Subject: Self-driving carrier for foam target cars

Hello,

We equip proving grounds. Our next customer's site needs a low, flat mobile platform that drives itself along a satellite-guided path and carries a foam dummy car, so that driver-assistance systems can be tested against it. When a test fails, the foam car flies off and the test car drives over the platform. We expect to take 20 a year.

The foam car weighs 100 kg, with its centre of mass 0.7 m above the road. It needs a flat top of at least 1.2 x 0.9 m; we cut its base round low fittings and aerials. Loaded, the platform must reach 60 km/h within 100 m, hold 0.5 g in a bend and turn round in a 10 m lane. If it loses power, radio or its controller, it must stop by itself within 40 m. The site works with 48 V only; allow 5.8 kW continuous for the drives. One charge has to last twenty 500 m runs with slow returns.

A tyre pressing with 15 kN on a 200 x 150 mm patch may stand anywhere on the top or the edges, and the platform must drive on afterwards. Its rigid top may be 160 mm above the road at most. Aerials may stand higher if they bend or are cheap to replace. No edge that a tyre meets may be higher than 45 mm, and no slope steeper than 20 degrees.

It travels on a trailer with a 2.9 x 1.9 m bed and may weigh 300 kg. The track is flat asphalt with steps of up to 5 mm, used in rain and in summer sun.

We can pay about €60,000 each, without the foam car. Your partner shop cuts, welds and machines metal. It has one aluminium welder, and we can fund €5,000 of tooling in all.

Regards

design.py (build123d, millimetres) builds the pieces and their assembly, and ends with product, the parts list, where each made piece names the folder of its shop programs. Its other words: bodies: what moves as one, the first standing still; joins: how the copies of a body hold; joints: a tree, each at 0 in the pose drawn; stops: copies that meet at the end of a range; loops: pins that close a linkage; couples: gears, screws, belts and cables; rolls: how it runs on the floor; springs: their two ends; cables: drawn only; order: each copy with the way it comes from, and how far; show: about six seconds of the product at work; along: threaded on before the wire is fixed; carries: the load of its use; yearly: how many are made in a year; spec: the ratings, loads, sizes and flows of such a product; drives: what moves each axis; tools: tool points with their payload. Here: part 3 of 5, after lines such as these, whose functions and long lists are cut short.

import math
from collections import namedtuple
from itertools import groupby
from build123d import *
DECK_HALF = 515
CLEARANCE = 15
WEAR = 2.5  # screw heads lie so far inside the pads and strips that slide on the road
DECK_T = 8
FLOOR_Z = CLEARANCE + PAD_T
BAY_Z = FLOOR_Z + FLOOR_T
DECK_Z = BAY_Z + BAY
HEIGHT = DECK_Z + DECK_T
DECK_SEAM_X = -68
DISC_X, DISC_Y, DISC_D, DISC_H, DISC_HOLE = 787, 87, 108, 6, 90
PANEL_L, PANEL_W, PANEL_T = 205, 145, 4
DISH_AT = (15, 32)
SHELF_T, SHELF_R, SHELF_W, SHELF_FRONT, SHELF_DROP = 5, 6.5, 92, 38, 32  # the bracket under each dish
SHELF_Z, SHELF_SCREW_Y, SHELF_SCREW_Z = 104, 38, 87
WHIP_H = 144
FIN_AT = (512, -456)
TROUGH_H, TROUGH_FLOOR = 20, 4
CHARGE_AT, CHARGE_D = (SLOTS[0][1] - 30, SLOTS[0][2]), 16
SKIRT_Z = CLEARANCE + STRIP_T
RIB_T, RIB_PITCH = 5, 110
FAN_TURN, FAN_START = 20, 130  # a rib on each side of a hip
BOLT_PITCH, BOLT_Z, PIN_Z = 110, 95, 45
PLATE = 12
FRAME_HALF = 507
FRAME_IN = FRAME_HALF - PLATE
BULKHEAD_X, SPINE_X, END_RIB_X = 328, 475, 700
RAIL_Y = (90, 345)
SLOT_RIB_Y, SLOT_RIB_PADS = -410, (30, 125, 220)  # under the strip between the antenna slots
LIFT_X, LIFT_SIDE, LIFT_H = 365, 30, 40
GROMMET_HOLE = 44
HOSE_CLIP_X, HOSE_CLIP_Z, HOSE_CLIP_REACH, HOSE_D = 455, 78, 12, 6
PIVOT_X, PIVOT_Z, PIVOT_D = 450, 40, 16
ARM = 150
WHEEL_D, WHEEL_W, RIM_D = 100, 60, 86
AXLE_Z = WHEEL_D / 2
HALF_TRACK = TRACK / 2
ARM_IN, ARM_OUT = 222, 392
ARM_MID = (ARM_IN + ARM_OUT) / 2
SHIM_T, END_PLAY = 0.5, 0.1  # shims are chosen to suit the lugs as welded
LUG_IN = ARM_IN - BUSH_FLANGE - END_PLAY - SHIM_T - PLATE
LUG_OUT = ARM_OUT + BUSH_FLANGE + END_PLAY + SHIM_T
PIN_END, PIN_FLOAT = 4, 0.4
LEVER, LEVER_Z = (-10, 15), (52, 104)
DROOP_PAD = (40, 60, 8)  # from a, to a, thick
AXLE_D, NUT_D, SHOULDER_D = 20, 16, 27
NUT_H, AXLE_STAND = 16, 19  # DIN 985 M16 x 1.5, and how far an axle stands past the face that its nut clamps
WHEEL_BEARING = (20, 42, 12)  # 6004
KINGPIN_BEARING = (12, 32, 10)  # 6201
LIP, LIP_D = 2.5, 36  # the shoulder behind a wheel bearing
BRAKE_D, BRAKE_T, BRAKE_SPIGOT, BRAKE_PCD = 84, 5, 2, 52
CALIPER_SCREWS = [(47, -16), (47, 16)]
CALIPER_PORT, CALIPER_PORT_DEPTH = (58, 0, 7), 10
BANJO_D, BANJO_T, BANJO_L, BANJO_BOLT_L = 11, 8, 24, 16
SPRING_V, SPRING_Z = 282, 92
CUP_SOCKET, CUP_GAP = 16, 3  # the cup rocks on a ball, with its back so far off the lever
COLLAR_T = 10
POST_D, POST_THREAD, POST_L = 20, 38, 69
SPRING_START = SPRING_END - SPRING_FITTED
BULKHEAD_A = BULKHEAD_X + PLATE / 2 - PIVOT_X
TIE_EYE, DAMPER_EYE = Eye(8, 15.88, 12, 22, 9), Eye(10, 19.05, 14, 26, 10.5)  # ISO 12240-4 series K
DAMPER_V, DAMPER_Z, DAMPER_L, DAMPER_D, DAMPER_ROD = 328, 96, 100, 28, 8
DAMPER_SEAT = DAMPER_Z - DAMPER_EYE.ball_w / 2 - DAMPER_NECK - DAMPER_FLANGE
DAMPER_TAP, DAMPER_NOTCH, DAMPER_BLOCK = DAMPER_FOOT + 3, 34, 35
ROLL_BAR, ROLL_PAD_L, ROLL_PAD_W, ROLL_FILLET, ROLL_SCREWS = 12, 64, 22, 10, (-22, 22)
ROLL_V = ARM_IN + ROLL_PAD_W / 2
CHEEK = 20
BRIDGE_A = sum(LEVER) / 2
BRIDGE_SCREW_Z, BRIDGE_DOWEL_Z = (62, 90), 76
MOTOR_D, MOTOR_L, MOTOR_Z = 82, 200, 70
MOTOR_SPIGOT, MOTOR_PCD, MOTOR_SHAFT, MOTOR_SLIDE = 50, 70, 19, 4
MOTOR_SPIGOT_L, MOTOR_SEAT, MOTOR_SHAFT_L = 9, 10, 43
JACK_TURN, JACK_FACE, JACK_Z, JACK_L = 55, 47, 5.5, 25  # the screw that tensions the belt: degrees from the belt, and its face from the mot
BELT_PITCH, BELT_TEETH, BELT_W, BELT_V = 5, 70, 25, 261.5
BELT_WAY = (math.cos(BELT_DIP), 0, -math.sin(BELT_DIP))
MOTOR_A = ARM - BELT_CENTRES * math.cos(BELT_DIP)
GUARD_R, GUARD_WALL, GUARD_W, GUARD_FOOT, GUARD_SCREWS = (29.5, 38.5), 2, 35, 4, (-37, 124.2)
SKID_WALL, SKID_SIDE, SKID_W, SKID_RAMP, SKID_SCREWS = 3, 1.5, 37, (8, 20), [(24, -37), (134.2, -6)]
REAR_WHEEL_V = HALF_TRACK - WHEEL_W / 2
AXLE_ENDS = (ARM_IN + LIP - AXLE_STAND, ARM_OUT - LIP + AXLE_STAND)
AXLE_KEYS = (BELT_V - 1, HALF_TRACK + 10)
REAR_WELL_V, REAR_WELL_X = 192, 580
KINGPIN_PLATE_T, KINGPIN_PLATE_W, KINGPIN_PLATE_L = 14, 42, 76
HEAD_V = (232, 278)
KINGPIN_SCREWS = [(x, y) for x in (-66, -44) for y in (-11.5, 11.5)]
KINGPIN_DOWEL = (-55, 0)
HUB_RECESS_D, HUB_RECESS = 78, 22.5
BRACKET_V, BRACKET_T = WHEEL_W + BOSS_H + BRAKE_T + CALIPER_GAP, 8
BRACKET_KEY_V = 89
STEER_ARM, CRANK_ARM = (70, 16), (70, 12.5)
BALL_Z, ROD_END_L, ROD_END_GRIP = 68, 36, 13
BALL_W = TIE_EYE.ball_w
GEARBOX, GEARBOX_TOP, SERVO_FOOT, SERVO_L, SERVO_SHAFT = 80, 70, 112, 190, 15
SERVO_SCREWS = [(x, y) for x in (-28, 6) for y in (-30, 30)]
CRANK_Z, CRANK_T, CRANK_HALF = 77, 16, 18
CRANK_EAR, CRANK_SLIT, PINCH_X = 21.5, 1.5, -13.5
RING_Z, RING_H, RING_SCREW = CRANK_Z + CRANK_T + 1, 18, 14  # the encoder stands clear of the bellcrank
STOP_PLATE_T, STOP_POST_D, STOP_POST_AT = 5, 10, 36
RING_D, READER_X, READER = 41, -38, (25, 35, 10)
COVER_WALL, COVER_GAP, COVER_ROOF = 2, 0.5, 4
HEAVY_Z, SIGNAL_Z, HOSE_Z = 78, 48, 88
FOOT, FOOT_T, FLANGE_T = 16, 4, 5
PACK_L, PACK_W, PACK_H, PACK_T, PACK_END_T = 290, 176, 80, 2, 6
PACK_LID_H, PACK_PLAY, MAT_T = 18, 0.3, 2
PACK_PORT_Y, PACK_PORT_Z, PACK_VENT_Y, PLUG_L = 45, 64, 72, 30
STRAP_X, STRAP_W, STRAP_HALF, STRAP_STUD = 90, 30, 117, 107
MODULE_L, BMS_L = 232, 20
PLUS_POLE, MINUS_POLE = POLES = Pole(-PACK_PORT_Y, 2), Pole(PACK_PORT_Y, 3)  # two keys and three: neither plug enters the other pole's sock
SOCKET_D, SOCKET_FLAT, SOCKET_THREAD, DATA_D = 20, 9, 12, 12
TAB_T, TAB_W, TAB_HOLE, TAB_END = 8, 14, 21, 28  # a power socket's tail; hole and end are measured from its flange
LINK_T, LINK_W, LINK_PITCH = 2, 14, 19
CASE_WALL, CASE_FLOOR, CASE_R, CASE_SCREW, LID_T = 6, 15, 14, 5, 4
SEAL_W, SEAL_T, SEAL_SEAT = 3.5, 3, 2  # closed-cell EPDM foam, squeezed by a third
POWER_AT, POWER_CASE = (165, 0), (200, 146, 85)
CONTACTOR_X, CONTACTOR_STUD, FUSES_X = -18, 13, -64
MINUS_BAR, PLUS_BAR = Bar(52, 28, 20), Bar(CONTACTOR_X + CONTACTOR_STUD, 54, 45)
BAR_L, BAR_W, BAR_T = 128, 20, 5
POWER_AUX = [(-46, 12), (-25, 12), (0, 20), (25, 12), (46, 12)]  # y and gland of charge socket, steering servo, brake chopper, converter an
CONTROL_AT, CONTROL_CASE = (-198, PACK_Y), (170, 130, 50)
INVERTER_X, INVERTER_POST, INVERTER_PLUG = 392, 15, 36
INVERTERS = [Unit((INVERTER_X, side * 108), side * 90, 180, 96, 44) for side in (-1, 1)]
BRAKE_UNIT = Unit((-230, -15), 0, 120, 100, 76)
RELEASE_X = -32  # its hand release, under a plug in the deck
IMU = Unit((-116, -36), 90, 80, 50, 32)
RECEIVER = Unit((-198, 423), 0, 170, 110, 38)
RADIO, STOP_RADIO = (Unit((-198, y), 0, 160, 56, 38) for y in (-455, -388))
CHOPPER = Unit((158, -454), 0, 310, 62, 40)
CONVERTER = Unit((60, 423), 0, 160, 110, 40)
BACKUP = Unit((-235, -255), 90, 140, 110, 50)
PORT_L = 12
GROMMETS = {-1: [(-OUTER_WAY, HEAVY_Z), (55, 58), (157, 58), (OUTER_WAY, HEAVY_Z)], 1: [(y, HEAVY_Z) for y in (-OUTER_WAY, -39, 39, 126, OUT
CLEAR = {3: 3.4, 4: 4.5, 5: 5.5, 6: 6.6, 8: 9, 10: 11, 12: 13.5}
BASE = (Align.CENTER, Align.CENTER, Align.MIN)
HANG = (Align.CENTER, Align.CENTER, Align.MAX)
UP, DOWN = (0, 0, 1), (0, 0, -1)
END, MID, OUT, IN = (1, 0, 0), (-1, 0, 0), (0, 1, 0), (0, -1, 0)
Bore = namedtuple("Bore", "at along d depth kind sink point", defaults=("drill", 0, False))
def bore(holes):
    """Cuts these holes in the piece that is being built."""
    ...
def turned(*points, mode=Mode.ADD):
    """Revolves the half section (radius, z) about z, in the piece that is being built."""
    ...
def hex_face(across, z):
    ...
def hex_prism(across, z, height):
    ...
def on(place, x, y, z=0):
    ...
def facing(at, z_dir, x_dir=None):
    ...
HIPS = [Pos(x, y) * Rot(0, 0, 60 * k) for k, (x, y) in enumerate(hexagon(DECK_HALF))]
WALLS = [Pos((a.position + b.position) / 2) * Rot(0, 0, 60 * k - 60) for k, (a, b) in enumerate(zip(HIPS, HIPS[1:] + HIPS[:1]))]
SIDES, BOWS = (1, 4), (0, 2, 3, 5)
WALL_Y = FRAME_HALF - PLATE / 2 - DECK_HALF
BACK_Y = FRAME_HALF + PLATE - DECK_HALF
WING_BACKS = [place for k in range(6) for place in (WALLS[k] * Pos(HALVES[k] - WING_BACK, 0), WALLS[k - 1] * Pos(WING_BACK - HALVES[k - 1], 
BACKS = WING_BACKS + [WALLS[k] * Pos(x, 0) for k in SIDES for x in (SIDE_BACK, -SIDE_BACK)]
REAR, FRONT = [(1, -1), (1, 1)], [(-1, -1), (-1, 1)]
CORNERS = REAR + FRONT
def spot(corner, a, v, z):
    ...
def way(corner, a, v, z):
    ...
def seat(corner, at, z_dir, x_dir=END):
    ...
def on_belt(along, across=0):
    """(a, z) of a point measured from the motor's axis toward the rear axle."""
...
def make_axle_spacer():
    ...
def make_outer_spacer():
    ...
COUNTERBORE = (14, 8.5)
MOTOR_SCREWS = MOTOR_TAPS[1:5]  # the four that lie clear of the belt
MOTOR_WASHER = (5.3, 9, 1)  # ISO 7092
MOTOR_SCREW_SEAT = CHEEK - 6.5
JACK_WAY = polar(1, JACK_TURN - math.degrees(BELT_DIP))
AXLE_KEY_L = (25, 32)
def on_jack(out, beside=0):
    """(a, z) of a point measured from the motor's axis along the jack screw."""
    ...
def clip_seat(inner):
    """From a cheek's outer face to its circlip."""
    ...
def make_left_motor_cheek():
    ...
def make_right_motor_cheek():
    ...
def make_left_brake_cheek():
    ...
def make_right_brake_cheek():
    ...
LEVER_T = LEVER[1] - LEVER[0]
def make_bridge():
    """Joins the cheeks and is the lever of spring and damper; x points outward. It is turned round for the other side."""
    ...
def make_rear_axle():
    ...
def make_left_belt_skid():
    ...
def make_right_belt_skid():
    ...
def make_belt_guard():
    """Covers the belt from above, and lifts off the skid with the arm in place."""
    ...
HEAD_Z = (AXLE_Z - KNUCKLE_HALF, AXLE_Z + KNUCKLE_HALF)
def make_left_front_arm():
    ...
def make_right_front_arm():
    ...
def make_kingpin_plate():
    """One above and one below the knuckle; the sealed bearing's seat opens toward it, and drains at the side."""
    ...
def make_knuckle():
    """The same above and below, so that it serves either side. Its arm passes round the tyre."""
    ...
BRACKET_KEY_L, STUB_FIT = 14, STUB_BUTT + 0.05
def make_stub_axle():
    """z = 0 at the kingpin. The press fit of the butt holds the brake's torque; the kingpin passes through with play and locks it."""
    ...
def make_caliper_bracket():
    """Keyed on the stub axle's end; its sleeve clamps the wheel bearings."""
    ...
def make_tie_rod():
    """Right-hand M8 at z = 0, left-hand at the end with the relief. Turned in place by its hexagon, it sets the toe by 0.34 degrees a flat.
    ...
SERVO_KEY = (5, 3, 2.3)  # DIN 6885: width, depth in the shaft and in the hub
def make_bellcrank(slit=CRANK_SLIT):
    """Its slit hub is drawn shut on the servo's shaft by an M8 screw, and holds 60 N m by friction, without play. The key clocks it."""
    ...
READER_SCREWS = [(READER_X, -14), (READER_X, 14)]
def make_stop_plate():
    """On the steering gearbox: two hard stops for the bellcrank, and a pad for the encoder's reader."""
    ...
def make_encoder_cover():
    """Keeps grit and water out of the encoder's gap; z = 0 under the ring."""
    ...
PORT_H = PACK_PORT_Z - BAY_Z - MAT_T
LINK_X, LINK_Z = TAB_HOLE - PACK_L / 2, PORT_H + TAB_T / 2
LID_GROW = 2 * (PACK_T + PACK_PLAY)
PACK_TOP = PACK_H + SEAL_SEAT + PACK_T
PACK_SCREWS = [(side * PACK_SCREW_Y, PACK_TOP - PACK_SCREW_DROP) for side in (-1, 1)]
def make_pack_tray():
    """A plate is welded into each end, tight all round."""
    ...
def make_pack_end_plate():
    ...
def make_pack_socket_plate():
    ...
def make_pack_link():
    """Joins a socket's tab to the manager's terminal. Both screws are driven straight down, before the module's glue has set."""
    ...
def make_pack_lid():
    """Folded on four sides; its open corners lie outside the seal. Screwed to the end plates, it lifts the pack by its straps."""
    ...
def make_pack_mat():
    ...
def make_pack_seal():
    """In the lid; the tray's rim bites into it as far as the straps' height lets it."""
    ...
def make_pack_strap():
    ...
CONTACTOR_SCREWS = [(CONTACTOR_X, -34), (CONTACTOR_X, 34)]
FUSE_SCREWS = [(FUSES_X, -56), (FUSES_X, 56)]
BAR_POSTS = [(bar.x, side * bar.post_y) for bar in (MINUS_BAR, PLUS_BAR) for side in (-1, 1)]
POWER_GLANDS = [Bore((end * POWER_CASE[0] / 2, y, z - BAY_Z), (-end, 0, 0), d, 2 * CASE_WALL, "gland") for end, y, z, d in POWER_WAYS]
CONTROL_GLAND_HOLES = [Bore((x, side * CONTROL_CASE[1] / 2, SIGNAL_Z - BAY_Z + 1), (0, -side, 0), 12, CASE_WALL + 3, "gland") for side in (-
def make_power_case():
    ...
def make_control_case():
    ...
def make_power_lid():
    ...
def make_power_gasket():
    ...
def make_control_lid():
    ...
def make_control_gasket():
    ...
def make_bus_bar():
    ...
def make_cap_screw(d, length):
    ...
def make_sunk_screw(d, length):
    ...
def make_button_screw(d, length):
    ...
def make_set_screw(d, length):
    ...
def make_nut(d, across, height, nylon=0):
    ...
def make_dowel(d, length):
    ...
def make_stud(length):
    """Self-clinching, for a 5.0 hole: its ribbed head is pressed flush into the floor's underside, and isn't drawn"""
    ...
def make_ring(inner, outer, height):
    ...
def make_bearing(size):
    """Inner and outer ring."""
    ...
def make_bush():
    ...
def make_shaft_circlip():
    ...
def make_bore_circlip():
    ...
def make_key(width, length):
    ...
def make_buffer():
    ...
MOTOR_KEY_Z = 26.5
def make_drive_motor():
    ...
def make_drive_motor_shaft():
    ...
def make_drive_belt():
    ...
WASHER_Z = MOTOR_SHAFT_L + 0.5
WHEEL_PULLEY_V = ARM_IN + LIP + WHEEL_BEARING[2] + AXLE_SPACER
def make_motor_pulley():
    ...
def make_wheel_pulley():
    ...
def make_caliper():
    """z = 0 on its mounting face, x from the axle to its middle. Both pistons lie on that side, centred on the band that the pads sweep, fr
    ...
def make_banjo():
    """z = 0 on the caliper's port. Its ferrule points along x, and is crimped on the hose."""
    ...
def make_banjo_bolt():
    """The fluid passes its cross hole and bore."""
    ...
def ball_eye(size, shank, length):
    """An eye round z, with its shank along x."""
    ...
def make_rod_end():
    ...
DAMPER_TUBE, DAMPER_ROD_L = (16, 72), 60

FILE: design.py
def make_damper():
    """12 N s/mm at 56 of the arm's 150 is 1.7 N s/mm at the wheel: 0.4 of critical with the target on."""
    with BuildPart() as damper:
        add(ball_eye(DAMPER_EYE, DAMPER_ROD + 1, DAMPER_TUBE[0]))
        with BuildSketch(Plane.YZ.offset(DAMPER_TUBE[0])):
            Circle(DAMPER_D / 2)
        extrude(amount=DAMPER_TUBE[1] - DAMPER_TUBE[0])
        bore([Bore((DAMPER_TUBE[1], 0, 0), MID, DAMPER_ROD + 0.05, 42)])
    return damper.part


def make_damper_rod():
    return ball_eye(DAMPER_EYE, DAMPER_ROD, DAMPER_ROD_L)


def make_eye_ball(size):
    with BuildPart() as ball:
        Sphere(size.ball / 2)
        Box(size.d, size.d, size.ball_w, mode=Mode.INTERSECT)
        Cylinder(size.bore / 2, size.ball_w, mode=Mode.SUBTRACT)
    return ball.part


SERVO_PORT_Y, SERVO_PORT_Z = (-16, 16), 58


def make_steering_servo():
    """Right-angle gearbox on a foot; the motor and its driver lie toward -x."""
    with BuildPart() as servo:
        with BuildSketch(Plane.XY.offset(BAY_Z)):
            RectangleRounded(SERVO_FOOT, SERVO_FOOT, 6)
            with Locations(*feet(SERVO_FOOT, SERVO_FOOT)):
                Circle(CLEAR[5] / 2, mode=Mode.SUBTRACT)
        extrude(amount=FOOT_T)
        with BuildSketch(Plane.XY.offset(BAY_Z)):
            RectangleRounded(GEARBOX, GEARBOX, 8)
        extrude(amount=GEARBOX_TOP - BAY_Z)
        with BuildSketch(Plane.YZ):
            with Locations((0, BAY_Z + 24)):
                Circle(22)
        extrude(amount=-SERVO_FOOT / 2 - 4)
        with BuildSketch(Plane.YZ.offset(-SERVO_FOOT / 2 - 2)) as motor:
            with Locations((0, BAY_Z + 31)):
                Rectangle(60, 60)
            chamfer(motor.vertices(), 7)
        extrude(amount=SERVO_FOOT / 2 + 2 - SERVO_L)
        with Locations(*[Plane((-SERVO_L, y, SERVO_PORT_Z), z_dir=MID) for y in SERVO_PORT_Y], Plane((20 - SERVO_L, 0, BAY_Z + 60), z_dir=UP)):
            Cylinder(7, PORT_L + 6, align=BASE)
        bore([Bore((0, 0, GEARBOX_TOP), DOWN, 20.1, 20)] + [Bore((x, y, GEARBOX_TOP), DOWN, 5, 14) for x, y in SERVO_SCREWS])
    return servo.part


def make_steering_shaft():
    with BuildPart() as shaft:
        turned((0, GEARBOX_TOP - 19.95), (10, GEARBOX_TOP - 19.95), (10, CRANK_Z), (SERVO_SHAFT / 2, CRANK_Z), (SERVO_SHAFT / 2, RING_Z + RING_H), (0, RING_Z + RING_H))
        shaft_keyway(SERVO_SHAFT, CRANK_Z + CRANK_T / 2, CRANK_T, *SERVO_KEY[:2])
    return shaft.part


def make_encoder_ring():
    with BuildPart() as ring:
        turned((SERVO_SHAFT / 2, 0), (RING_D / 2, 0), (RING_D / 2, 10), (13.5, 10), (13.5, RING_H), (SERVO_SHAFT / 2, RING_H))
        bore([Bore((14, 0, RING_SCREW), MID, 4, 8)])
    return ring.part


def make_encoder_reader():
    with BuildPart() as reader:
        with Locations((-RING_D / 2 - 0.2, 0)):
            Box(*READER, align=(Align.MAX, Align.CENTER, Align.MIN))
        fillet(reader.edges().filter_by(Axis.Z), 1.5)
        bore([Bore((x, y, 0), UP, CLEAR[3], READER[2]) for x, y in READER_SCREWS])
    return reader.part


def make_unit(unit, ports=(), fins=0, towers=(), port_d=10):
    """A cased unit with a foot at each end. ports: (end, y, z above the road); towers: (x, y, diameter, height) on its top."""
    with BuildPart() as case:
        with BuildSketch():
            RectangleRounded(unit.l, unit.w, 4)
            with Locations(*feet(unit.l, unit.w)):
                Circle(CLEAR[5] / 2, mode=Mode.SUBTRACT)
        extrude(amount=FOOT_T)
        with BuildSketch():
            RectangleRounded(unit.l - 2 * FOOT, unit.w, 4)
        extrude(amount=unit.h)
        if fins:
            with Locations((0, 0, unit.h)):
                with GridLocations(1, (unit.w - 12) / fins, 1, fins):
                    Box(unit.l, 5, 5, align=HANG, mode=Mode.SUBTRACT)
        for end, y, z in ports:
            with Locations(Plane((end * (unit.l / 2 - FOOT), y, z - BAY_Z), z_dir=(end, 0, 0))):
                Cylinder(port_d / 2, PORT_L, align=BASE)
        for x, y, d, height in towers:
            with Locations((x, y, unit.h)):
                Cylinder(d / 2, height, align=BASE)
    return case.part


def port(unit, end, y, z=SIGNAL_Z):
    return on(stand(unit), end * (unit.l / 2 - FOOT + PORT_L), y, z - BAY_Z)


def make_inverter():
    return make_unit(INVERTERS[0], towers=[(58, 0, 28, 46)] + [tower for s in (-1, 1) for tower in ((-6, s * INVERTER_POST, 14, 20), (40, s * INVERTER_PLUG, 18, 32))])


def make_brake_unit():
    """Its spring gives 480 N at each front tyre and 310 N at each rear one: 0.64 g empty and 0.46 g laden, so no wheel locks on a dry track.

    A hex key winds the spring back; its first turn forces open a switch in the stop chain, so the carrier can't be armed until the spring is free again.
    """
    with BuildPart() as unit:
        add(make_unit(BRAKE_UNIT, [(-1, 0, 62)], towers=[(0, 0, 40, 14), (RELEASE_X, 0, 14, 20)]))
        extrude(Pos(RELEASE_X, 0) * hex_face(5, BRAKE_UNIT.h + 20), amount=8, dir=DOWN, mode=Mode.SUBTRACT)
    return unit.part


def make_inertial_unit():
    return make_unit(IMU, [(1, 0, 44)])


def make_receiver():
    return make_unit(RECEIVER, [(-1, -25, SIGNAL_Z), (-1, 22, SIGNAL_Z), (1, 22, SIGNAL_Z)], 6)


def make_radio():
    return make_unit(RADIO, [(-1, 0, SIGNAL_Z)] + [(1, y, SIGNAL_Z) for y in (-11, 0, 11)], 3)


def make_stop_radio():
    return make_unit(STOP_RADIO, [(-1, 0, SIGNAL_Z)] + [(1, y, SIGNAL_Z) for y in (-11, 11)], 3)


def make_chopper():
    return make_unit(CHOPPER, [(-1, 0, SIGNAL_Z)], 5, port_d=18)


def make_converter():
    return make_unit(CONVERTER, [(-1, y, SIGNAL_Z) for y in (-25, 0, 25)], 8)


def make_backup_battery():
    return make_unit(BACKUP, [(1, 0, SIGNAL_Z)])


MODULE_X = PACK_L / 2 - PACK_END_T - PACK_T - MODULE_L


def make_cell_module():
    with BuildPart() as module:
        with Locations((MODULE_X, 0, PACK_T)):
            Box(MODULE_L, PACK_W - 4 * PACK_T, PACK_H - PACK_T, align=(Align.MIN, Align.CENTER, Align.MIN))
        with Locations((MODULE_X + MODULE_L / 2, 0, PACK_H)):  # between the thirteen cells
            with GridLocations(1, 12.5, 1, 12):
                Box(MODULE_L - 30, 1.5, 2, align=HANG, mode=Mode.SUBTRACT)
    return module.part


TERMINALS, TERMINAL_DEPTH = [(LINK_X + LINK_PITCH, pole.y) for pole in POLES], 11
BMS_TOP = 62
BMS_PLUG = (MODULE_X - BMS_L / 2, 0, BMS_TOP + 4)


def make_battery_manager():
    """Sold on the module's terminals, with the pack's fuse inside. Its own terminals and its data socket face upward."""
    with BuildPart() as manager:
        with Locations((MODULE_X, 0, PACK_T)):
            for width, top in ((PACK_W - 12, LINK_Z - 3), (2 * PACK_PORT_Y - 24, BMS_TOP)):
                Box(BMS_L, width, top - PACK_T, align=(Align.MAX, Align.CENTER, Align.MIN))
        with Locations(*[(x, y, LINK_Z) for x, y in TERMINALS]):
            Cylinder(LINK_W / 2, 4, align=HANG)
        with Locations(BMS_PLUG):
            Box(6, 15, 5, align=HANG)
        bore([Bore((x, y, LINK_Z), DOWN, 6, TERMINAL_DEPTH) for x, y in TERMINALS])
    return manager.part


GLAND = {20: (25, 27, 9, 13), 12: (15, 22, 8, 7)}  # spanner size, height, thread length, widest cable


def make_gland(d):
    across, height, thread, cable = GLAND[d]
    with BuildPart() as gland:
        turned((cable / 2, -thread), (d / 2, -thread), (d / 2, 0.4 * height), (across / 2, 0.4 * height), (across / 2, 0.8 * height), (cable / 2 + 2, height), (cable / 2, height))
        hex_prism(across, 0, 5)
        Cylinder(cable / 2, 2 * height, mode=Mode.SUBTRACT)
    return gland.part


def make_pack_socket(d, thread):
    """z = 0 on the end plate. Its contacts lie deep in its nose, where no finger reaches."""
    with BuildPart() as socket:
        turned((0, -thread), (d / 2, -thread), (d / 2, 5), (0.4 * d, 5), (0.4 * d, PLUG_L / 2), (0, PLUG_L / 2))
        hex_prism(GLAND[d][0], 0, 5)
    return socket.part


def pole_keys(count, play, mode):
    """Ribs along a power socket's nose, or their grooves, in the piece that is being built."""
    with Locations((0, 0, 5)):
        with PolarLocations(0.4 * SOCKET_D, count):
            Box(2.4 + 2 * play, 3 + 2 * play, PLUG_L / 2 - 5, align=BASE, mode=mode)


def make_power_socket(pole):
    """x is upward. A nut holds it in its hole, and the link is screwed down on its tab."""
    with BuildPart() as socket:
        add(make_pack_socket(SOCKET_D, SOCKET_THREAD))
        pole_keys(pole.keys, 0, Mode.ADD)
        with Locations((SOCKET_FLAT, 0, 0)):
            Box(SOCKET_D, SOCKET_D, SOCKET_THREAD, align=(Align.MIN, Align.CENTER, Align.MAX), mode=Mode.SUBTRACT)
        Box(TAB_T, TAB_W, TAB_END, align=HANG)
        bore([Bore((TAB_T / 2, 0, -TAB_HOLE), MID, 6, TAB_T)])
    return socket.part


def make_pack_plug(d, keys=0):
    """It latches on the socket's nose."""
    with BuildPart() as plug:
        turned((0.4 * d, 5), (0.55 * d, 5), (0.55 * d, PLUG_L - 8), (0.35 * d, PLUG_L), (0, PLUG_L), (0, PLUG_L / 2), (0.4 * d, PLUG_L / 2))
        if keys:
            pole_keys(keys, 0.1, Mode.SUBTRACT)
    return plug.part


CableLug = namedtuple("CableLug", "hole width thick barrel length")
CABLE_LUG, MAIN_LUG = CableLug(6.4, 13, 2.5, 8.5, 36), CableLug(8.4, 17, 4, 12.5, 42)  # DIN 46235: 16 mm2 for M6, 35 mm2 for M8


def make_cable_lug(size):
    """Its barrel points along x."""
    with BuildPart() as lug:
        with BuildSketch():
            Circle(size.width / 2)
            Rectangle(size.length / 2, size.width, align=(Align.MIN, Align.CENTER))
            Circle(size.hole / 2, mode=Mode.SUBTRACT)
        extrude(amount=size.thick)
        with BuildSketch(Plane.YZ.offset(size.length / 2 - 3)):
            with Locations((0, size.barrel / 2 + 0.1)):
                Circle(size.barrel / 2)
        extrude(amount=size.length / 2 + 3)
    return lug.part


def make_vent():
    with BuildPart() as vent:
        Cylinder(6, 8, align=HANG)
        hex_prism(16, 0, 3)
        Cylinder(7.5, 6, align=BASE)
    return vent.part


CLIP_BAND, CLIP_R = 1.6, HOSE_D / 2 + 1.5


def make_hose_clip():
    """z = 0 on the wall; the hose runs along x."""
    with BuildPart() as clip:
        with BuildSketch(Plane.YZ):
            with Locations((-HOSE_CLIP_REACH, 0)):
                Rectangle(HOSE_CLIP_REACH + 6, CLIP_BAND, align=Align.MIN)
            with Locations((-HOSE_CLIP_REACH, CLIP_R + 0.1)):
                Circle(CLIP_R)
                Circle(HOSE_D / 2, mode=Mode.SUBTRACT)
        extrude(amount=6, both=True)
        bore([Bore((0, 0, 0), UP, CLEAR[5], CLIP_BAND)])
    return clip.part

def make_grommet():
    r = GROMMET_HOLE / 2
    with BuildPart() as grommet:
        turned((r - 3, -2), (r + 3, -2), (r + 3, 0), (r, 0), (r, PLATE), (r + 3, PLATE), (r + 3, PLATE + 2), (r - 3, PLATE + 2))
    return grommet.part


CONTACTOR_H, CONTACTOR_THREAD = 40, 16


def make_contactor():
    with BuildPart() as contactor:
        with BuildSketch():
            SlotCenterToCenter(2 * CONTACTOR_SCREWS[1][1], 14, 90)
            with Locations(*[(0, y) for _, y in CONTACTOR_SCREWS]):
                Circle(CLEAR[4] / 2, mode=Mode.SUBTRACT)
        extrude(amount=FLANGE_T)
        Cylinder(26, CONTACTOR_H, align=BASE)
        with Locations((-CONTACTOR_STUD, 0, CONTACTOR_H), (CONTACTOR_STUD, 0, CONTACTOR_H)):
            Cylinder(8, PLUS_BAR.post_h - CONTACTOR_H, align=BASE)
            Cylinder(4, PLUS_BAR.post_h - CONTACTOR_H + CONTACTOR_THREAD, align=BASE)
    return contactor.part


def make_fuse_module():
    with BuildPart() as module:
        with BuildSketch():
            RectangleRounded(28, 126, 6)
            with Locations(*[(0, y) for _, y in FUSE_SCREWS]):
                Circle(CLEAR[4] / 2, mode=Mode.SUBTRACT)
        extrude(amount=FLANGE_T)
        Box(28, 98, 26, align=BASE)
        with Locations(*[(0, y, 26) for y, _ in POWER_AUX]):
            Box(19, 5, 6, align=BASE)  # blade fuses
    return module.part


INSULATOR_STUD, INSULATOR_INSERT = 8, 14


def make_insulator(height):
    with BuildPart() as post:
        turned((0, -INSULATOR_STUD), (3, -INSULATOR_STUD), (3, 0), (10, 0), (10, 6), (8, 9), (8, height - 9), (10, height - 6), (10, height), (3, height), (3, height - INSULATOR_INSERT), (0, height - INSULATOR_INSERT))
    return post.part


ANTENNA_THREAD = 14


def make_positioning_antenna():
    """z = 0 on the deck's underside."""
    with BuildPart() as antenna:
        turned((0, -24), (7, -24), (7, -16), (DISC_HOLE / 2, -16), (DISC_HOLE / 2 + 6, -10), (DISC_HOLE / 2 + 6, 0), (4, 0), (4, -ANTENNA_THREAD), (0, -ANTENNA_THREAD))
    return antenna.part


WHIP_STUD = DECK_T + TROUGH_H + 8


def make_whip():
    """A rubber whip on a spring foot, which a tyre bends flat."""
    with BuildPart() as whip:
        turned((0, -WHIP_STUD), (5, -WHIP_STUD), (5, 0), (16, 0), (16, 4), (7, 12), (6.5, 45), (5, 50), (3.5, WHIP_H - 3), (2, WHIP_H), (0, WHIP_H))
    return whip.part


FOLDED_L, FOLDED_Z = 195, 20


def make_folded_antenna():
    """Lies in its slot, turned down at its knuckle."""
    with BuildPart() as antenna:
        with BuildSketch(Plane.YZ.offset(-8)):
            with Locations((0, FOLDED_Z)):
                Circle(7)
        extrude(amount=FOLDED_L, taper=0.7)
        Cylinder(5.5, FOLDED_Z, align=BASE)
        Cylinder(3, TROUGH_FLOOR + 8, align=HANG)
    return antenna.part


def make_aerial_socket():
    with BuildPart() as socket:
        hex_prism(8, 0, 3)
        Cylinder(3, 9, align=BASE)
        Cylinder(3, TROUGH_FLOOR + 8, align=HANG)
    return socket.part


CHARGE_THREAD = 12


def make_charge_socket():
    """With its cap on, it lies under the deck's top."""
    with BuildPart() as socket:
        Cylinder(CHARGE_D / 2, CHARGE_THREAD, align=HANG)
        hex_prism(20, 0, 4)
        Cylinder(7.5, 18, align=BASE)
    return socket.part


def make_fin_aerial():
    with BuildPart() as aerial:
        Box(40, 16, 4, align=BASE)
        with BuildSketch(Plane.XZ):
            Polygon((-20, 4), (20, 4), (20, 46), (8, 46), align=None)
        extrude(amount=0.8, both=True)
    return aerial.part


SWITCH_THREAD = 14


def make_deck_switch(head, depth):
    """z = 0 on its bracket; the body passes the panel hole. The head lies sunk in its dish, where a hand reaches it and a tread doesn't."""
    with BuildPart() as switch:
        turned((0, -depth), (10.5, -depth), (10.5, -SWITCH_THREAD), (11, -SWITCH_THREAD), (11, 0), (15, 0), (15, 6), (head / 2, 10), (head / 2, 17), (head / 2 - 5, 20), (0, 21))
    return switch.part


def make_stop_button():
    return make_deck_switch(40, 45)


MAIN_SWITCH_L, MAIN_SWITCH_R, AUX_Z = 62, 32, -30
AUX_PORTS = [(-MAIN_SWITCH_R - 8, 0, AUX_Z), (0, MAIN_SWITCH_R + 8, AUX_Z)]


def make_main_switch():
    """The shaft and knob, on a contact block that hangs under its bracket. The second pole has two plugs, a quarter turn apart."""
    with BuildPart() as switch:
        turned((0, -MAIN_SWITCH_L + 16), (MAIN_SWITCH_R, -MAIN_SWITCH_L + 16), (MAIN_SWITCH_R, -SHELF_T), (11, -SHELF_T), (11, 6), (6, 6), (6, 9), (0, 9))
        with Locations((-16, 0, -MAIN_SWITCH_L), (16, 0, -MAIN_SWITCH_L)):
            Cylinder(5, 16, align=BASE)
        with Locations(*[Plane((x, y, z), z_dir=(-x, -y, 0)) for x, y, z in AUX_PORTS]):
            Cylinder(5, PORT_L, align=BASE)
        with Locations((0, 0, 9)):
            Box(20, 8, 9, align=BASE)
    return switch.part


# ---------------------------------------------------------------- places


def upright(x, y, turn=0, thick=PLATE):
    """A plate that stands on edge with its middle plane through (x, y)."""
    return Pos(x, y) * Rot(0, 0, turn) * Rot(90, 0, 0) * Pos(0, 0, -thick / 2)


def lengthwise(corner, v):
    return upright(0, corner[1] * (v + PLATE / 2), 90 - 90 * corner[0])


def each(part, places):
    return [place * part for place in places]


def at_corners(part, corners, *seats):
    return [seat(corner, *where) * part for corner in corners for where in seats]


def on_axle(v, z_dir=OUT, x_dir=BELT_WAY):
    return (ARM, v, AXLE_Z), z_dir, x_dir


def on_stub(v, z_dir=OUT):
    return on_axle(HALF_TRACK + v, z_dir, MID)


def on_motor(v, along=0, across=0):
    a, z = on_belt(along, across)
    return (a, v, z), OUT, BELT_WAY


def on_spring(a, z_dir=END):
    return (a, SPRING_V, SPRING_Z), z_dir, UP


def on_damper(a, z=DAMPER_Z, x_dir=END):
    return (a, DAMPER_V, z), UP, x_dir


def key_on(corners, where, shaft, depth=KEY_SHAFT):
    """Places of a key that lies in the keyway, toward x, of the shaft at that seat."""
    return [seat(c, *where) * facing((shaft / 2 - depth, 0, 0), END, UP) for c in corners]


def on_plate(x, y, z, z_dir):
    return (ARM + y, HALF_TRACK + x, z), z_dir, OUT


FLIP = Rot(180, 0, 0)
BEARING_W = WHEEL_BEARING[2]
REAR_BEARINGS = [on_axle(ARM_IN + LIP), on_axle(ARM_OUT - LIP, IN)]
FRONT_BEARINGS = [on_stub(HUB_RECESS + LIP), on_stub(HUB_L - BRAKE_SPIGOT, IN)]
KINGPIN_BEARINGS = [on_plate(0, 0, HEAD_Z[0], DOWN), on_plate(0, 0, HEAD_Z[1], UP)]
PLATE_FACES = [(HEAD_Z[0] - KINGPIN_PLATE_T, UP, DOWN), (HEAD_Z[1] + KINGPIN_PLATE_T, DOWN, UP)]
BRAKE_FACES = [seat(c, *on_axle(REAR_WHEEL_V + HUB_L + BRAKE_T)) for c in REAR] + [seat(c, *on_stub(HUB_L + BRAKE_T)) for c in FRONT]
CALIPERS = [seat(c, *on_axle(ARM_OUT - CHEEK, IN, MID)) for c in REAR] + [seat(c, *on_stub(BRACKET_V, IN)) for c in FRONT]
# A rear hose leaves upward, over its cheek; a front one outward, away from the arm that the caliper swings toward
BANJOS = [facing(on(place, *CALIPER_PORT), way(c, *MID), way(c, *(UP if c in REAR else OUT))) for c, place in zip(CORNERS, CALIPERS)]
OUTER_BALLS = [spot(c, ARM + STEER_ARM[0], HALF_TRACK + STEER_ARM[1], BALL_Z) for c in FRONT]
INNER_BALLS = [spot(c, ARM + CRANK_ARM[0], CRANK_ARM[1], BALL_Z) for c in FRONT]
INNER_ENDS, OUTER_ENDS = ([facing(ball, UP, way(c, *toward)) for c, ball in zip(FRONT, balls)] for balls, toward in ((INNER_BALLS, OUT), (OUTER_BALLS, IN)))
BOLTS = [back * facing((s * BOLT_PITCH / 2, FRAME_IN - DECK_HALF, BOLT_Z), IN) for back in BACKS for s in (-1, 1)]
PINS = [back * facing((s * BOLT_PITCH / 2, FRAME_HALF - DECK_HALF - 10, PIN_Z), OUT) for back in BACKS[::2] for s in (-1, 1)]
STRIP_SCREWS = [hip * Pos(*p, CLEARANCE + WEAR) * FLIP for hip in HIPS for p in CORNER_STRIP_SCREWS] + [WALLS[k] * Pos(*p, CLEARANCE + WEAR) * FLIP for k in SIDES for p in SIDE_STRIP_SCREWS]
DISHES = [panel * Pos(*DISH_AT, PANEL_T) for panel in PANELS]
SWITCHES = [Pos(x, y, SHELF_Z) for x, y in SWITCH_AT]
CASE_GLANDS = [(case * facing(h.at, -Vector(h.along)), h.d) for case, holes in ((POWER, POWER_GLANDS), (CONTROL, CONTROL_GLAND_HOLES)) for h in holes]
PLUS_SOCKETS, MINUS_SOCKETS, DATA_SOCKETS, VENTS = ([pack * facing((-PACK_L / 2, y, PORT_H), MID, UP) for pack in PACKS] for y in (PLUS_POLE.y, MINUS_POLE.y, 0, PACK_VENT_Y))
LINKS = [pack * Pos(LINK_X + LINK_PITCH / 2, pole.y, LINK_Z) for pack in PACKS for pole in POLES]
GLANDS = {d: [place for place, size in CASE_GLANDS if size == d] for d in GLAND}
GROMMET_PLACES = [facing((end * BULKHEAD_X - PLATE / 2, y, z), END) for end in (-1, 1) for y, z in GROMMETS[end]]
HOSE_CLIPS = [facing((end * HOSE_CLIP_X, side * FRAME_IN, HOSE_CLIP_Z), (0, -side, 0), (side, 0, 0)) for end, side in CORNERS]
CASES = [(POWER, POWER_CASE), (CONTROL, CONTROL_CASE)]
DAMPER_EYES = (BRIDGE_A - DAMPER_L, BRIDGE_A)
ROLL_BARS = [Pos(end * PIVOT_X, 0, LEVER_Z[1]) for end in (1, -1)]
BELT_UP = (-BELT_WAY[2], 0, BELT_WAY[0])
GUARDS = [seat(c, (MOTOR_A, ARM_IN + CHEEK + (SKID_W - SKID_SIDE) / 2, MOTOR_Z), BELT_UP, BELT_WAY) for c in REAR]
JACK_AT = on_jack(MOTOR_SPIGOT / 2 + JACK_L)
BAR_TOPS = [POWER * Pos(bar.x, side * bar.post_y, CASE_FLOOR + bar.post_h + BAR_T) for bar in (MINUS_BAR, PLUS_BAR) for side in (-1, 1)]
# The lugs toward the inverters point aft; those from the packs lie on the minus ones and point forward, past the contactor
CABLE_LUGS = BAR_TOPS + [top * Pos(0, 0, CABLE_LUG.thick) * Rot(0, 0, 180 - 8 * side) for top, side in zip(BAR_TOPS, (-1, 1))]
MAIN_LUG_AT = POWER * Pos(CONTACTOR_X - CONTACTOR_STUD, 0, CASE_FLOOR + PLUS_BAR.post_h) * Rot(0, 0, 180)
FIN = Pos(*FIN_AT, HEIGHT)
DROOP_PADS = [spot(c, sum(DROOP_PAD[:2]) / 2, ARM_OUT - CHEEK / 2 if c in REAR else HEAD_V[0] + 12, BAY_Z) for c in CORNERS]

if __name__ == "__main__":
    wheel_inner, wheel_outer = make_bearing(WHEEL_BEARING)
    kingpin_inner, kingpin_outer = make_bearing(KINGPIN_BEARING)
    tyre, brake_disc, axle_spacer, axle_nut = make_tyre(), make_brake_disc(), make_axle_spacer(), make_nut(NUT_D, 24, 11, NUT_H - 11)
    assembly = Compound(children=[
        Pos(0, 0, FLOOR_Z) * make_floor(),  # Floor-1
        *each(make_side_wall(), [WALLS[k] * Pos(0, WALL_Y, BAY_Z) for k in SIDES]),  # Side wall
        *each(make_bow_wall(), [WALLS[k] * Pos(0, WALL_Y, BAY_Z) for k in BOWS]),  # Bow wall
        upright(-BULKHEAD_X, 0, 90) * make_front_bulkhead(),  # Front bulkhead-1
        upright(BULKHEAD_X, 0, 90) * make_rear_bulkhead(),  # Rear bulkhead-1
        *each(make_rail(), [upright(0, side * y) for side in (-1, 1) for y in RAIL_Y]),  # Rail
        upright(DECK_SEAM_X, 0, 90) * make_seam_rib(),  # Seam rib-1
        upright(0, SLOT_RIB_Y) * make_slot_rib(),  # Slot rib-1
        *each(make_pivot_lug(), [lengthwise(c, LUG_OUT) for c in CORNERS] + [lengthwise(c, LUG_IN) for c in REAR]),  # Pivot lug
        *each(make_front_well_wall(), [lengthwise(c, LUG_IN) for c in FRONT]),  # Front well wall
        *each(make_rear_well_wall(), [lengthwise(c, REAR_WELL_V) for c in REAR]),  # Rear well wall
        upright(0, 0) * make_spine(),  # Spine-1
        upright(-END_RIB_X, 0, 90) * make_nose_rib(),  # Nose rib-1
        upright(END_RIB_X, 0, 90) * make_tail_rib(),  # Tail rib-1
        *each(make_lifting_block(), [Pos(x, y, DECK_Z - LIFT_H) for x, y in LIFTS]),  # Lifting block
        *at_corners(make_damper_block(), CORNERS, on_damper(BULKHEAD_A + DAMPER_BLOCK / 2, DAMPER_SEAT - LIFT_H)),  # Damper block
        *each(make_ground_pad(), [Pos(x, y, CLEARANCE) for x, y in PADS]),  # Ground pad
        *each(make_sunk_screw(5, 16), [Pos(x, y, CLEARANCE + WEAR) * FLIP for x, y in PADS]),  # Pad screw
        *each(make_droop_pad(), map(Pos, DROOP_PADS)),  # Droop pad
        *each(make_stud(16), [Pos(x, y, FLOOR_Z) for x, y in STUDS + STRAP_STUDS]),  # Floor stud
        *each(make_nut(5, 8, 4.7, 1.5), [Pos(x, y, BAY_Z + t) for row, t in ((STUDS, FOOT_T), (STRAP_STUDS, PACK_T + 1)) for x, y in row]),  # Stud nut
        *each(make_ring(5.3, 10, 1), [Pos(x, y, BAY_Z + PACK_T) for x, y in STRAP_STUDS]),  # Strap washer
        *each(make_grommet(), GROMMET_PLACES),  # Grommet
        *each(make_hose_clip(), HOSE_CLIPS),  # Hose clip
        *each(make_cap_screw(5, 12), [clip * Pos(0, 0, CLIP_BAND) for clip in HOSE_CLIPS]),  # Clip screw

        *each(make_corner_skin(), HIPS),  # Corner skin
        *each(make_side_skin(), [WALLS[k] * SLOPE for k in SIDES]),  # Side skin
        *each(make_wedge_rib(), [back * upright(s * RIB_PITCH, 0, 90, RIB_T) for back in BACKS for s in (-1, 0, 1)] + [WALLS[k] * upright(0, 0, 90, RIB_T) for k in SIDES]),  # Wedge rib
        *each(make_hip_rib(), [hip * upright(0, 0, 0, RIB_T) for hip in HIPS]),  # Hip rib
        *each(make_fan_rib(), [hip * upright(0, 0, side * FAN_TURN, RIB_T) for hip in HIPS for side in (-1, 1)]),  # Fan rib
        *each(make_back_plate(), [back * upright(0, BACK_Y - PLATE / 2) for back in WING_BACKS[::2]]),  # Back plate
        *each(make_plain_back_plate(), [back * upright(0, BACK_Y - PLATE / 2) for back in WING_BACKS[1::2]]),  # Plain back plate
        *each(make_side_back_plate(), [WALLS[k] * upright(0, BACK_Y - PLATE / 2) for k in SIDES]),  # Side back plate
        *each(make_corner_toe_bar(), [hip * Pos(0, 0, SKIRT_Z) for hip in HIPS]),  # Corner toe bar
        *each(make_side_toe_bar(), [WALLS[k] * Pos(0, 0, SKIRT_Z) for k in SIDES]),  # Side toe bar
        *each(make_corner_wear_strip(), [hip * Pos(0, 0, CLEARANCE) for hip in HIPS]),  # Corner wear strip
        *each(make_side_wear_strip(), [WALLS[k] * Pos(0, 0, CLEARANCE) for k in SIDES]),  # Side wear strip
        *each(make_sunk_screw(5, 16), STRIP_SCREWS),  # Strip screw
        *each(make_dowel(10, 20), PINS),  # Skirt pin
        *each(make_cap_screw(8, 25), BOLTS),  # Skirt bolt

        *at_corners(make_pivot_pin(), CORNERS, ((0, LUG_IN - PIN_FLOAT - PIN_END, PIVOT_Z), OUT)),  # Pivot pin
        *at_corners(make_shaft_circlip(), CORNERS, ((0, LUG_IN - PIN_FLOAT, PIVOT_Z), IN), ((0, LUG_OUT + PLATE + PIN_FLOAT, PIVOT_Z), OUT)),  # Pin circlip
        *at_corners(make_ring(PIVOT_D, 22, SHIM_T), CORNERS, ((0, LUG_IN + PLATE, PIVOT_Z), OUT), ((0, LUG_OUT, PIVOT_Z), IN)),  # Pivot shim
        *at_corners(make_bush(), CORNERS, ((0, ARM_IN, PIVOT_Z), IN), ((0, ARM_OUT, PIVOT_Z), OUT)),  # Pivot bush
        *at_corners(make_spring(), CORNERS, on_spring(SPRING_START)),  # Spring
        *at_corners(make_spring_pivot(), CORNERS, on_spring(LEVER[0], MID)),  # Spring pivot
        *at_corners(make_spring_cup(), CORNERS, on_spring(LEVER[0] - CUP_GAP, MID)),  # Spring cup
        *at_corners(make_spring_collar(), CORNERS, on_spring(SPRING_START - COLLAR_T)),  # Spring collar
        *at_corners(make_nut(POST_D, 30, 10), CORNERS, on_spring(SPRING_START - COLLAR_T, MID)),  # Collar nut
        *at_corners(make_spring_post(), CORNERS, on_spring(BULKHEAD_A)),  # Spring post
        *at_corners(make_cap_screw(10, 30), CORNERS, on_spring(BULKHEAD_A - PLATE, MID)),  # Post screw
        *at_corners(make_buffer(), CORNERS, on_spring(BULKHEAD_A + POST_L)),  # Bump stop
        *at_corners(make_damper(), CORNERS, on_damper(DAMPER_EYES[0])),  # Damper
        *at_corners(make_damper_rod(), CORNERS, on_damper(DAMPER_EYES[1], x_dir=MID)),  # Damper rod
        *at_corners(make_eye_ball(DAMPER_EYE), CORNERS, *[on_damper(a) for a in DAMPER_EYES]),  # Damper ball
        *at_corners(make_damper_stud(), CORNERS, *[on_damper(a, DAMPER_SEAT, OUT) for a in DAMPER_EYES]),  # Damper stud
        *at_corners(make_nut(10, 16, 8.4, 3), CORNERS, *[on_damper(a, DAMPER_Z + DAMPER_EYE.ball_w / 2) for a in DAMPER_EYES]),  # Damper nut
        *each(make_anti_roll_bar(), ROLL_BARS),  # Anti-roll bar
        *at_corners(make_sunk_screw(8, 30), CORNERS, *[((a, ROLL_V, LEVER_Z[1] + ROLL_BAR), UP) for a in ROLL_SCREWS]),  # Bar screw

        seat(REAR[0], (0, ARM_IN, 0), OUT) * make_left_motor_cheek(),  # Left motor cheek-1
        seat(REAR[1], (0, ARM_IN, 0), OUT) * make_right_motor_cheek(),  # Right motor cheek-1
        seat(REAR[0], (0, ARM_OUT, 0), IN) * make_left_brake_cheek(),  # Left brake cheek-1
        seat(REAR[1], (0, ARM_OUT, 0), IN) * make_right_brake_cheek(),  # Right brake cheek-1
        *each(make_bridge(), [seat(c, (BRIDGE_A - c[1] * LEVER_T / 2, ARM_MID, 0), (c[1], 0, 0), OUT) for c in REAR]),  # Bridge
        *at_corners(make_cap_screw(8, 30), REAR, *[((BRIDGE_A, v, z), d) for v, d in ((ARM_IN + COUNTERBORE[1], IN), (ARM_OUT - COUNTERBORE[1], OUT)) for z in BRIDGE_SCREW_Z]),  # Bridge screw
        *at_corners(make_dowel(8, 24), REAR, ((BRIDGE_A, ARM_IN + CHEEK - 12, BRIDGE_DOWEL_Z), OUT), ((BRIDGE_A, ARM_OUT - CHEEK + 12, BRIDGE_DOWEL_Z), IN)),  # Bridge dowel
        *at_corners(wheel_outer, REAR, *REAR_BEARINGS),  # Wheel bearing outer
        *at_corners(wheel_outer, FRONT, *FRONT_BEARINGS),  # Wheel bearing outer
        *at_corners(wheel_inner, REAR, *REAR_BEARINGS),  # Wheel bearing inner
        *at_corners(wheel_inner, FRONT, *FRONT_BEARINGS),  # Wheel bearing inner
        *at_corners(make_bore_circlip(), REAR, on_axle(ARM_IN + clip_seat(True)), on_axle(ARM_OUT - clip_seat(False), IN)),  # Bearing circlip
        *at_corners(make_drive_motor(), REAR, on_motor(ARM_IN)),  # Drive motor
        *at_corners(make_drive_motor_shaft(), REAR, on_motor(ARM_IN)),  # Drive motor shaft
        *at_corners(make_ring(*MOTOR_WASHER), REAR, *[on_motor(ARM_IN + MOTOR_SCREW_SEAT, *p) for p in MOTOR_SCREWS]),  # Motor washer
        *at_corners(make_cap_screw(5, 25), REAR, *[on_motor(ARM_IN + MOTOR_SCREW_SEAT + MOTOR_WASHER[2], *p) for p in MOTOR_SCREWS]),  # Motor screw
        *at_corners(make_set_screw(6, JACK_L), REAR, ((JACK_AT[0], ARM_IN + JACK_Z, JACK_AT[1]), (JACK_WAY[0], 0, JACK_WAY[1]), OUT)),  # Jack screw
        *at_corners(make_motor_pulley(), REAR, on_motor(ARM_IN + MOTOR_SEAT)),  # Motor pulley
        *at_corners(make_ring(8.4, 24, 2), REAR, on_motor(ARM_IN + WASHER_Z)),  # Pulley washer
        *at_corners(make_cap_screw(8, 16), REAR, on_motor(ARM_IN + WASHER_Z + 2)),  # Pulley screw
        *each(make_key(KEY, AXLE_KEY_L[0]), key_on(REAR, on_motor(ARM_IN + MOTOR_KEY_Z), MOTOR_SHAFT) + key_on(REAR, on_axle(AXLE_KEYS[0]), AXLE_D)),  # Pulley key
        *each(make_key(KEY, AXLE_KEY_L[1]), key_on(REAR, on_axle(AXLE_KEYS[1]), AXLE_D)),  # Hub key
        *at_corners(make_drive_belt(), REAR, on_motor(BELT_V)),  # Drive belt
        seat(REAR[0], *on_motor(ARM_IN + CHEEK)) * make_left_belt_skid(),  # Left belt skid-1
        seat(REAR[1], *on_motor(ARM_IN + CHEEK)) * make_right_belt_skid(),  # Right belt skid-1
        *at_corners(make_cap_screw(5, 50), REAR, *[on_motor(ARM_IN + CHEEK + SKID_W, *p) for p in SKID_SCREWS]),  # Skid screw
        *each(make_belt_guard(), GUARDS),  # Belt guard
        *each(make_cap_screw(4, 12), [guard * Pos(x, 0, GUARD_FOOT) for guard in GUARDS for x in GUARD_SCREWS]),  # Guard screw
        *at_corners(make_rear_axle(), REAR, on_axle(AXLE_ENDS[0])),  # Rear axle
        *at_corners(make_wheel_pulley(), REAR, on_axle(WHEEL_PULLEY_V)),  # Wheel pulley
        *at_corners(make_rear_hub(), REAR, on_axle(REAR_WHEEL_V)),  # Rear hub
        *at_corners(axle_spacer, REAR, on_axle(WHEEL_PULLEY_V, IN), on_axle(REAR_WHEEL_V + REAR_HUB_L)),  # Axle spacer
        *at_corners(axle_spacer, FRONT, on_stub(HUB_L - BRAKE_SPIGOT)),  # Axle spacer
        *at_corners(axle_nut, REAR, on_axle(ARM_IN + LIP, IN), on_axle(ARM_OUT - LIP)),  # Axle nut
        *at_corners(axle_nut, FRONT, on_stub(BRACKET_V + BRACKET_T)),  # Axle nut
        *at_corners(tyre, REAR, on_axle(HALF_TRACK)),  # Tyre
        *at_corners(tyre, FRONT, on_stub(WHEEL_W / 2)),  # Tyre
        *each(brake_disc, [face * FLIP for face in BRAKE_FACES[:2]] + [face * Pos(0, 0, -BRAKE_T) for face in BRAKE_FACES[2:]]),  # Brake disc
        *each(make_button_screw(5, 16), [face * Pos(*p) for face in BRAKE_FACES for p in BRAKE_SCREWS]),  # Disc screw
        *each(make_caliper(), CALIPERS),  # Caliper
        *each(make_banjo(), BANJOS),  # Banjo
        *each(make_banjo_bolt(), [banjo * Pos(0, 0, BANJO_T) for banjo in BANJOS]),  # Banjo bolt
        *each(make_cap_screw(6, 30), [place * Pos(*p, -CHEEK) * FLIP for place in CALIPERS[:2] for p in CALIPER_SCREWS]),  # Rear caliper screw
        *each(make_cap_screw(6, 20), [place * Pos(*p, -BRACKET_T) * FLIP for place in CALIPERS[2:] for p in CALIPER_SCREWS]),  # Front caliper screw

        seat(FRONT[0], (0, ARM_MID, 0), UP) * make_left_front_arm(),  # Left front arm-1
        seat(FRONT[1], (0, ARM_MID, 0), UP) * make_right_front_arm(),  # Right front arm-1
        *at_corners(make_kingpin_plate(), FRONT, *[on_plate(0, 0, z, inward) for z, inward, _ in PLATE_FACES]),  # Kingpin plate
        *at_corners(make_sunk_screw(6, 25), FRONT, *[on_plate(*p, z, outward) for z, _, outward in PLATE_FACES for p in KINGPIN_SCREWS]),  # Kingpin plate screw
        *at_corners(make_dowel(8, 50), FRONT, on_plate(*KINGPIN_DOWEL, AXLE_Z - 25, UP)),  # Kingpin plate dowel
        *at_corners(kingpin_outer, FRONT, *KINGPIN_BEARINGS),  # Kingpin bearing outer
        *at_corners(kingpin_inner, FRONT, *KINGPIN_BEARINGS),  # Kingpin bearing inner
        *at_corners(make_dowel(KINGPIN_BEARING[0], 50), FRONT, on_plate(0, 0, AXLE_Z - 25, UP)),  # Kingpin
        *each(make_knuckle(), [seat(c, (ARM, HALF_TRACK, AXLE_Z), (0, 0, -c[1])) for c in FRONT]),  # Knuckle
        *at_corners(make_stub_axle(), FRONT, on_stub(0)),  # Stub axle
        *at_corners(make_front_hub(), FRONT, on_stub(0)),  # Front hub
        *at_corners(make_inner_spacer(), FRONT, on_stub(HUB_RECESS + LIP + BEARING_W)),  # Inner spacer
        *at_corners(make_outer_spacer(), FRONT, on_stub(HUB_RECESS + LIP + BEARING_W)),  # Outer spacer
        *at_corners(make_caliper_bracket(), FRONT, on_stub(BRACKET_V + BRACKET_T, IN)),  # Caliper bracket
        *each(make_key(KEY, BRACKET_KEY_L), key_on(FRONT, on_stub(BRACKET_KEY_V), AXLE_D)),  # Bracket key

        SERVO * make_steering_servo(),  # Steering servo-1
        SERVO * make_steering_shaft(),  # Steering shaft-1
        SERVO * Pos(0, 0, GEARBOX_TOP) * make_stop_plate(),  # Stop plate-1
        *each(make_sunk_screw(5, 16), [SERVO * Pos(*p, GEARBOX_TOP + STOP_PLATE_T) for p in SERVO_SCREWS]),  # Stop plate screw
        SERVO * Pos(0, 0, CRANK_Z) * make_bellcrank(),  # Bellcrank-1
        SERVO * facing((PINCH_X, CRANK_HALF, CRANK_Z + CRANK_T / 2), OUT) * make_cap_screw(8, 35),  # Pinch screw-1
        SERVO * facing((SERVO_SHAFT / 2 - SERVO_KEY[1], 0, CRANK_Z + CRANK_T / 2), END, UP) * make_key(SERVO_KEY[0], CRANK_T),  # Bellcrank key-1
        SERVO * Pos(0, 0, RING_Z) * make_encoder_ring(),  # Encoder ring-1
        SERVO * facing((SERVO_SHAFT / 2 + 6, 0, RING_Z + RING_SCREW), END) * make_set_screw(4, 6),  # Ring screw-1
        SERVO * Pos(0, 0, RING_Z) * make_encoder_reader(),  # Encoder reader-1
        SERVO * Pos(0, 0, RING_Z) * make_encoder_cover(),  # Encoder cover-1
        *each(make_cap_screw(3, 20), [SERVO * Pos(*p, RING_Z + READER[2] + COVER_ROOF) for p in READER_SCREWS]),  # Reader screw
        *each(make_tie_rod(), [end * facing((ROD_END_L - ROD_END_GRIP, 0, 0), END, OUT) for end in INNER_ENDS]),  # Tie rod
        *each(make_rod_end(), INNER_ENDS),  # Rod end
        *each(make_eye_ball(TIE_EYE), INNER_ENDS),  # Rod end ball
        *each(make_nut(8, 13, 4), [end * facing((ROD_END_L, 0, 0), END) for end in INNER_ENDS]),  # Jam nut
        *each(make_rod_end(), OUTER_ENDS),  # Left-hand rod end
        *each(make_eye_ball(TIE_EYE), OUTER_ENDS),  # Left-hand rod end ball
        *each(make_nut(8, 13, 4), [end * facing((ROD_END_L, 0, 0), END) for end in OUTER_ENDS]),  # Left-hand jam nut
        *each(make_cap_screw(8, 30), [Pos(x, y, z + BALL_W / 2) for x, y, z in OUTER_BALLS]),  # Knuckle screw
        *each(make_cap_screw(8, 45), [Pos(x, y, CRANK_Z + CRANK_T) for x, y, _ in INNER_BALLS]),  # Bellcrank screw
        *each(make_nut(8, 13, 6.8, 2.4), [Pos(x, y, z - BALL_W / 2) * FLIP for x, y, z in INNER_BALLS]),  # Bellcrank nut

        *each(make_inverter(), map(stand, INVERTERS)),  # Inverter
        stand(BRAKE_UNIT) * make_brake_unit(),  # Brake unit-1
        stand(IMU) * make_inertial_unit(),  # Inertial unit-1
        stand(RECEIVER) * make_receiver(),  # Receiver-1
        stand(RADIO) * make_radio(),  # Radio-1
        stand(STOP_RADIO) * make_stop_radio(),  # Stop radio-1
        stand(CHOPPER) * make_chopper(),  # Brake chopper-1
        stand(CONVERTER) * make_converter(),  # Converter-1
        stand(BACKUP) * make_backup_battery(),  # Backup battery-1
        *each(make_pack_mat(), [pack * Pos(0, 0, -MAT_T) for pack in PACKS]),  # Pack mat
        *each(make_pack_seal(), [pack * Pos(0, 0, PACK_H + SEAL_SEAT - SEAL_T) for pack in PACKS]),  # Pack seal
        *each(make_pack_tray(), PACKS),  # Pack tray
        *each(make_pack_socket_plate(), [pack * facing((PACK_END_T - PACK_L / 2, 0, 0), MID, IN) for pack in PACKS]),  # Pack socket plate
        *each(make_pack_end_plate(), [pack * facing((PACK_L / 2 - PACK_END_T, 0, 0), END, OUT) for pack in PACKS]),  # Pack end plate
        *each(make_cell_module(), PACKS),  # Cell module
        *each(make_battery_manager(), PACKS),  # Battery manager
        *each(make_pack_lid(), [pack * Pos(0, 0, PACK_TOP) * FLIP for pack in PACKS]),  # Pack lid
        *each(make_pack_strap(), [pack * Pos(x, 0, -MAT_T) * Rot(0, 0, 90) for pack in PACKS for x in (-STRAP_X, STRAP_X)]),  # Pack strap
        *each(make_cap_screw(4, 8), [pack * facing((end * (PACK_L + LID_GROW) / 2, y, z), (end, 0, 0)) for pack in PACKS for end in (-1, 1) for y, z in PACK_SCREWS]),  # Pack screw
        *each(make_power_socket(PLUS_POLE), PLUS_SOCKETS),  # Plus socket
        *each(make_pack_plug(SOCKET_D, PLUS_POLE.keys), PLUS_SOCKETS),  # Plus plug
        *each(make_power_socket(MINUS_POLE), MINUS_SOCKETS),  # Minus socket
        *each(make_pack_plug(SOCKET_D, MINUS_POLE.keys), MINUS_SOCKETS),  # Minus plug
        *each(make_nut(SOCKET_D, 24, 3), [pack * facing((PACK_END_T - PACK_L / 2, pole.y, PORT_H), END, UP) for pack in PACKS for pole in POLES]),  # Socket nut
        *each(make_pack_link(), LINKS),  # Pack link
        *each(make_cap_screw(6, 10), [link * Pos(end * LINK_PITCH / 2, 0, LINK_T) for link in LINKS for end in (-1, 1)]),  # Link screw
        *each(make_pack_socket(DATA_D, GLAND[DATA_D][2]), DATA_SOCKETS),  # Data socket
        *each(make_pack_plug(DATA_D), DATA_SOCKETS),  # Data plug
        *each(make_vent(), VENTS),  # Pack vent
        *each(make_gland(20), GLANDS[20]),  # Large gland
        *each(make_gland(12), GLANDS[12]),  # Small gland
        POWER * make_power_case(),  # Power case-1
        POWER * Pos(0, 0, POWER_CASE[2] - SEAL_SEAT) * make_power_gasket(),  # Power gasket-1
        POWER * Pos(0, 0, POWER_CASE[2]) * make_power_lid(),  # Power lid-1
        POWER * Pos(CONTACTOR_X, 0, CASE_FLOOR) * make_contactor(),  # Contactor-1
        POWER * Pos(FUSES_X, 0, CASE_FLOOR) * make_fuse_module(),  # Fuse module-1
        *each(make_cap_screw(4, 12), [POWER * Pos(*p, CASE_FLOOR + FLANGE_T) for p in CONTACTOR_SCREWS + FUSE_SCREWS]),  # Module screw
        *each(make_insulator(MINUS_BAR.post_h), [POWER * Pos(*p, CASE_FLOOR) for p in BAR_POSTS[:2]]),  # Insulator
        *each(make_insulator(PLUS_BAR.post_h), [POWER * Pos(*p, CASE_FLOOR) for p in BAR_POSTS[2:]]),  # Tall insulator
        *each(make_bus_bar(), [POWER * Pos(bar.x, 0, CASE_FLOOR + bar.post_h) for bar in (MINUS_BAR, PLUS_BAR)]),  # Bus bar
        *each(make_cable_lug(CABLE_LUG), CABLE_LUGS),  # Cable lug
        MAIN_LUG_AT * make_cable_lug(MAIN_LUG),  # Main lug-1
        *each(make_cap_screw(6, 20), [lug * Pos(0, 0, CABLE_LUG.thick) for lug in CABLE_LUGS[2:]]),  # Terminal screw
        *each(make_nut(8, 13, 6.8), [MAIN_LUG_AT * Pos(0, 0, MAIN_LUG.thick), POWER * Pos(PLUS_BAR.x, 0, CASE_FLOOR + PLUS_BAR.post_h + BAR_T)]),  # Contactor nut
        CONTROL * make_control_case(),  # Control case-1
        CONTROL * Pos(0, 0, CONTROL_CASE[2] - SEAL_SEAT) * make_control_gasket(),  # Control gasket-1
        CONTROL * Pos(0, 0, CONTROL_CASE[2]) * make_control_lid(),  # Control lid-1
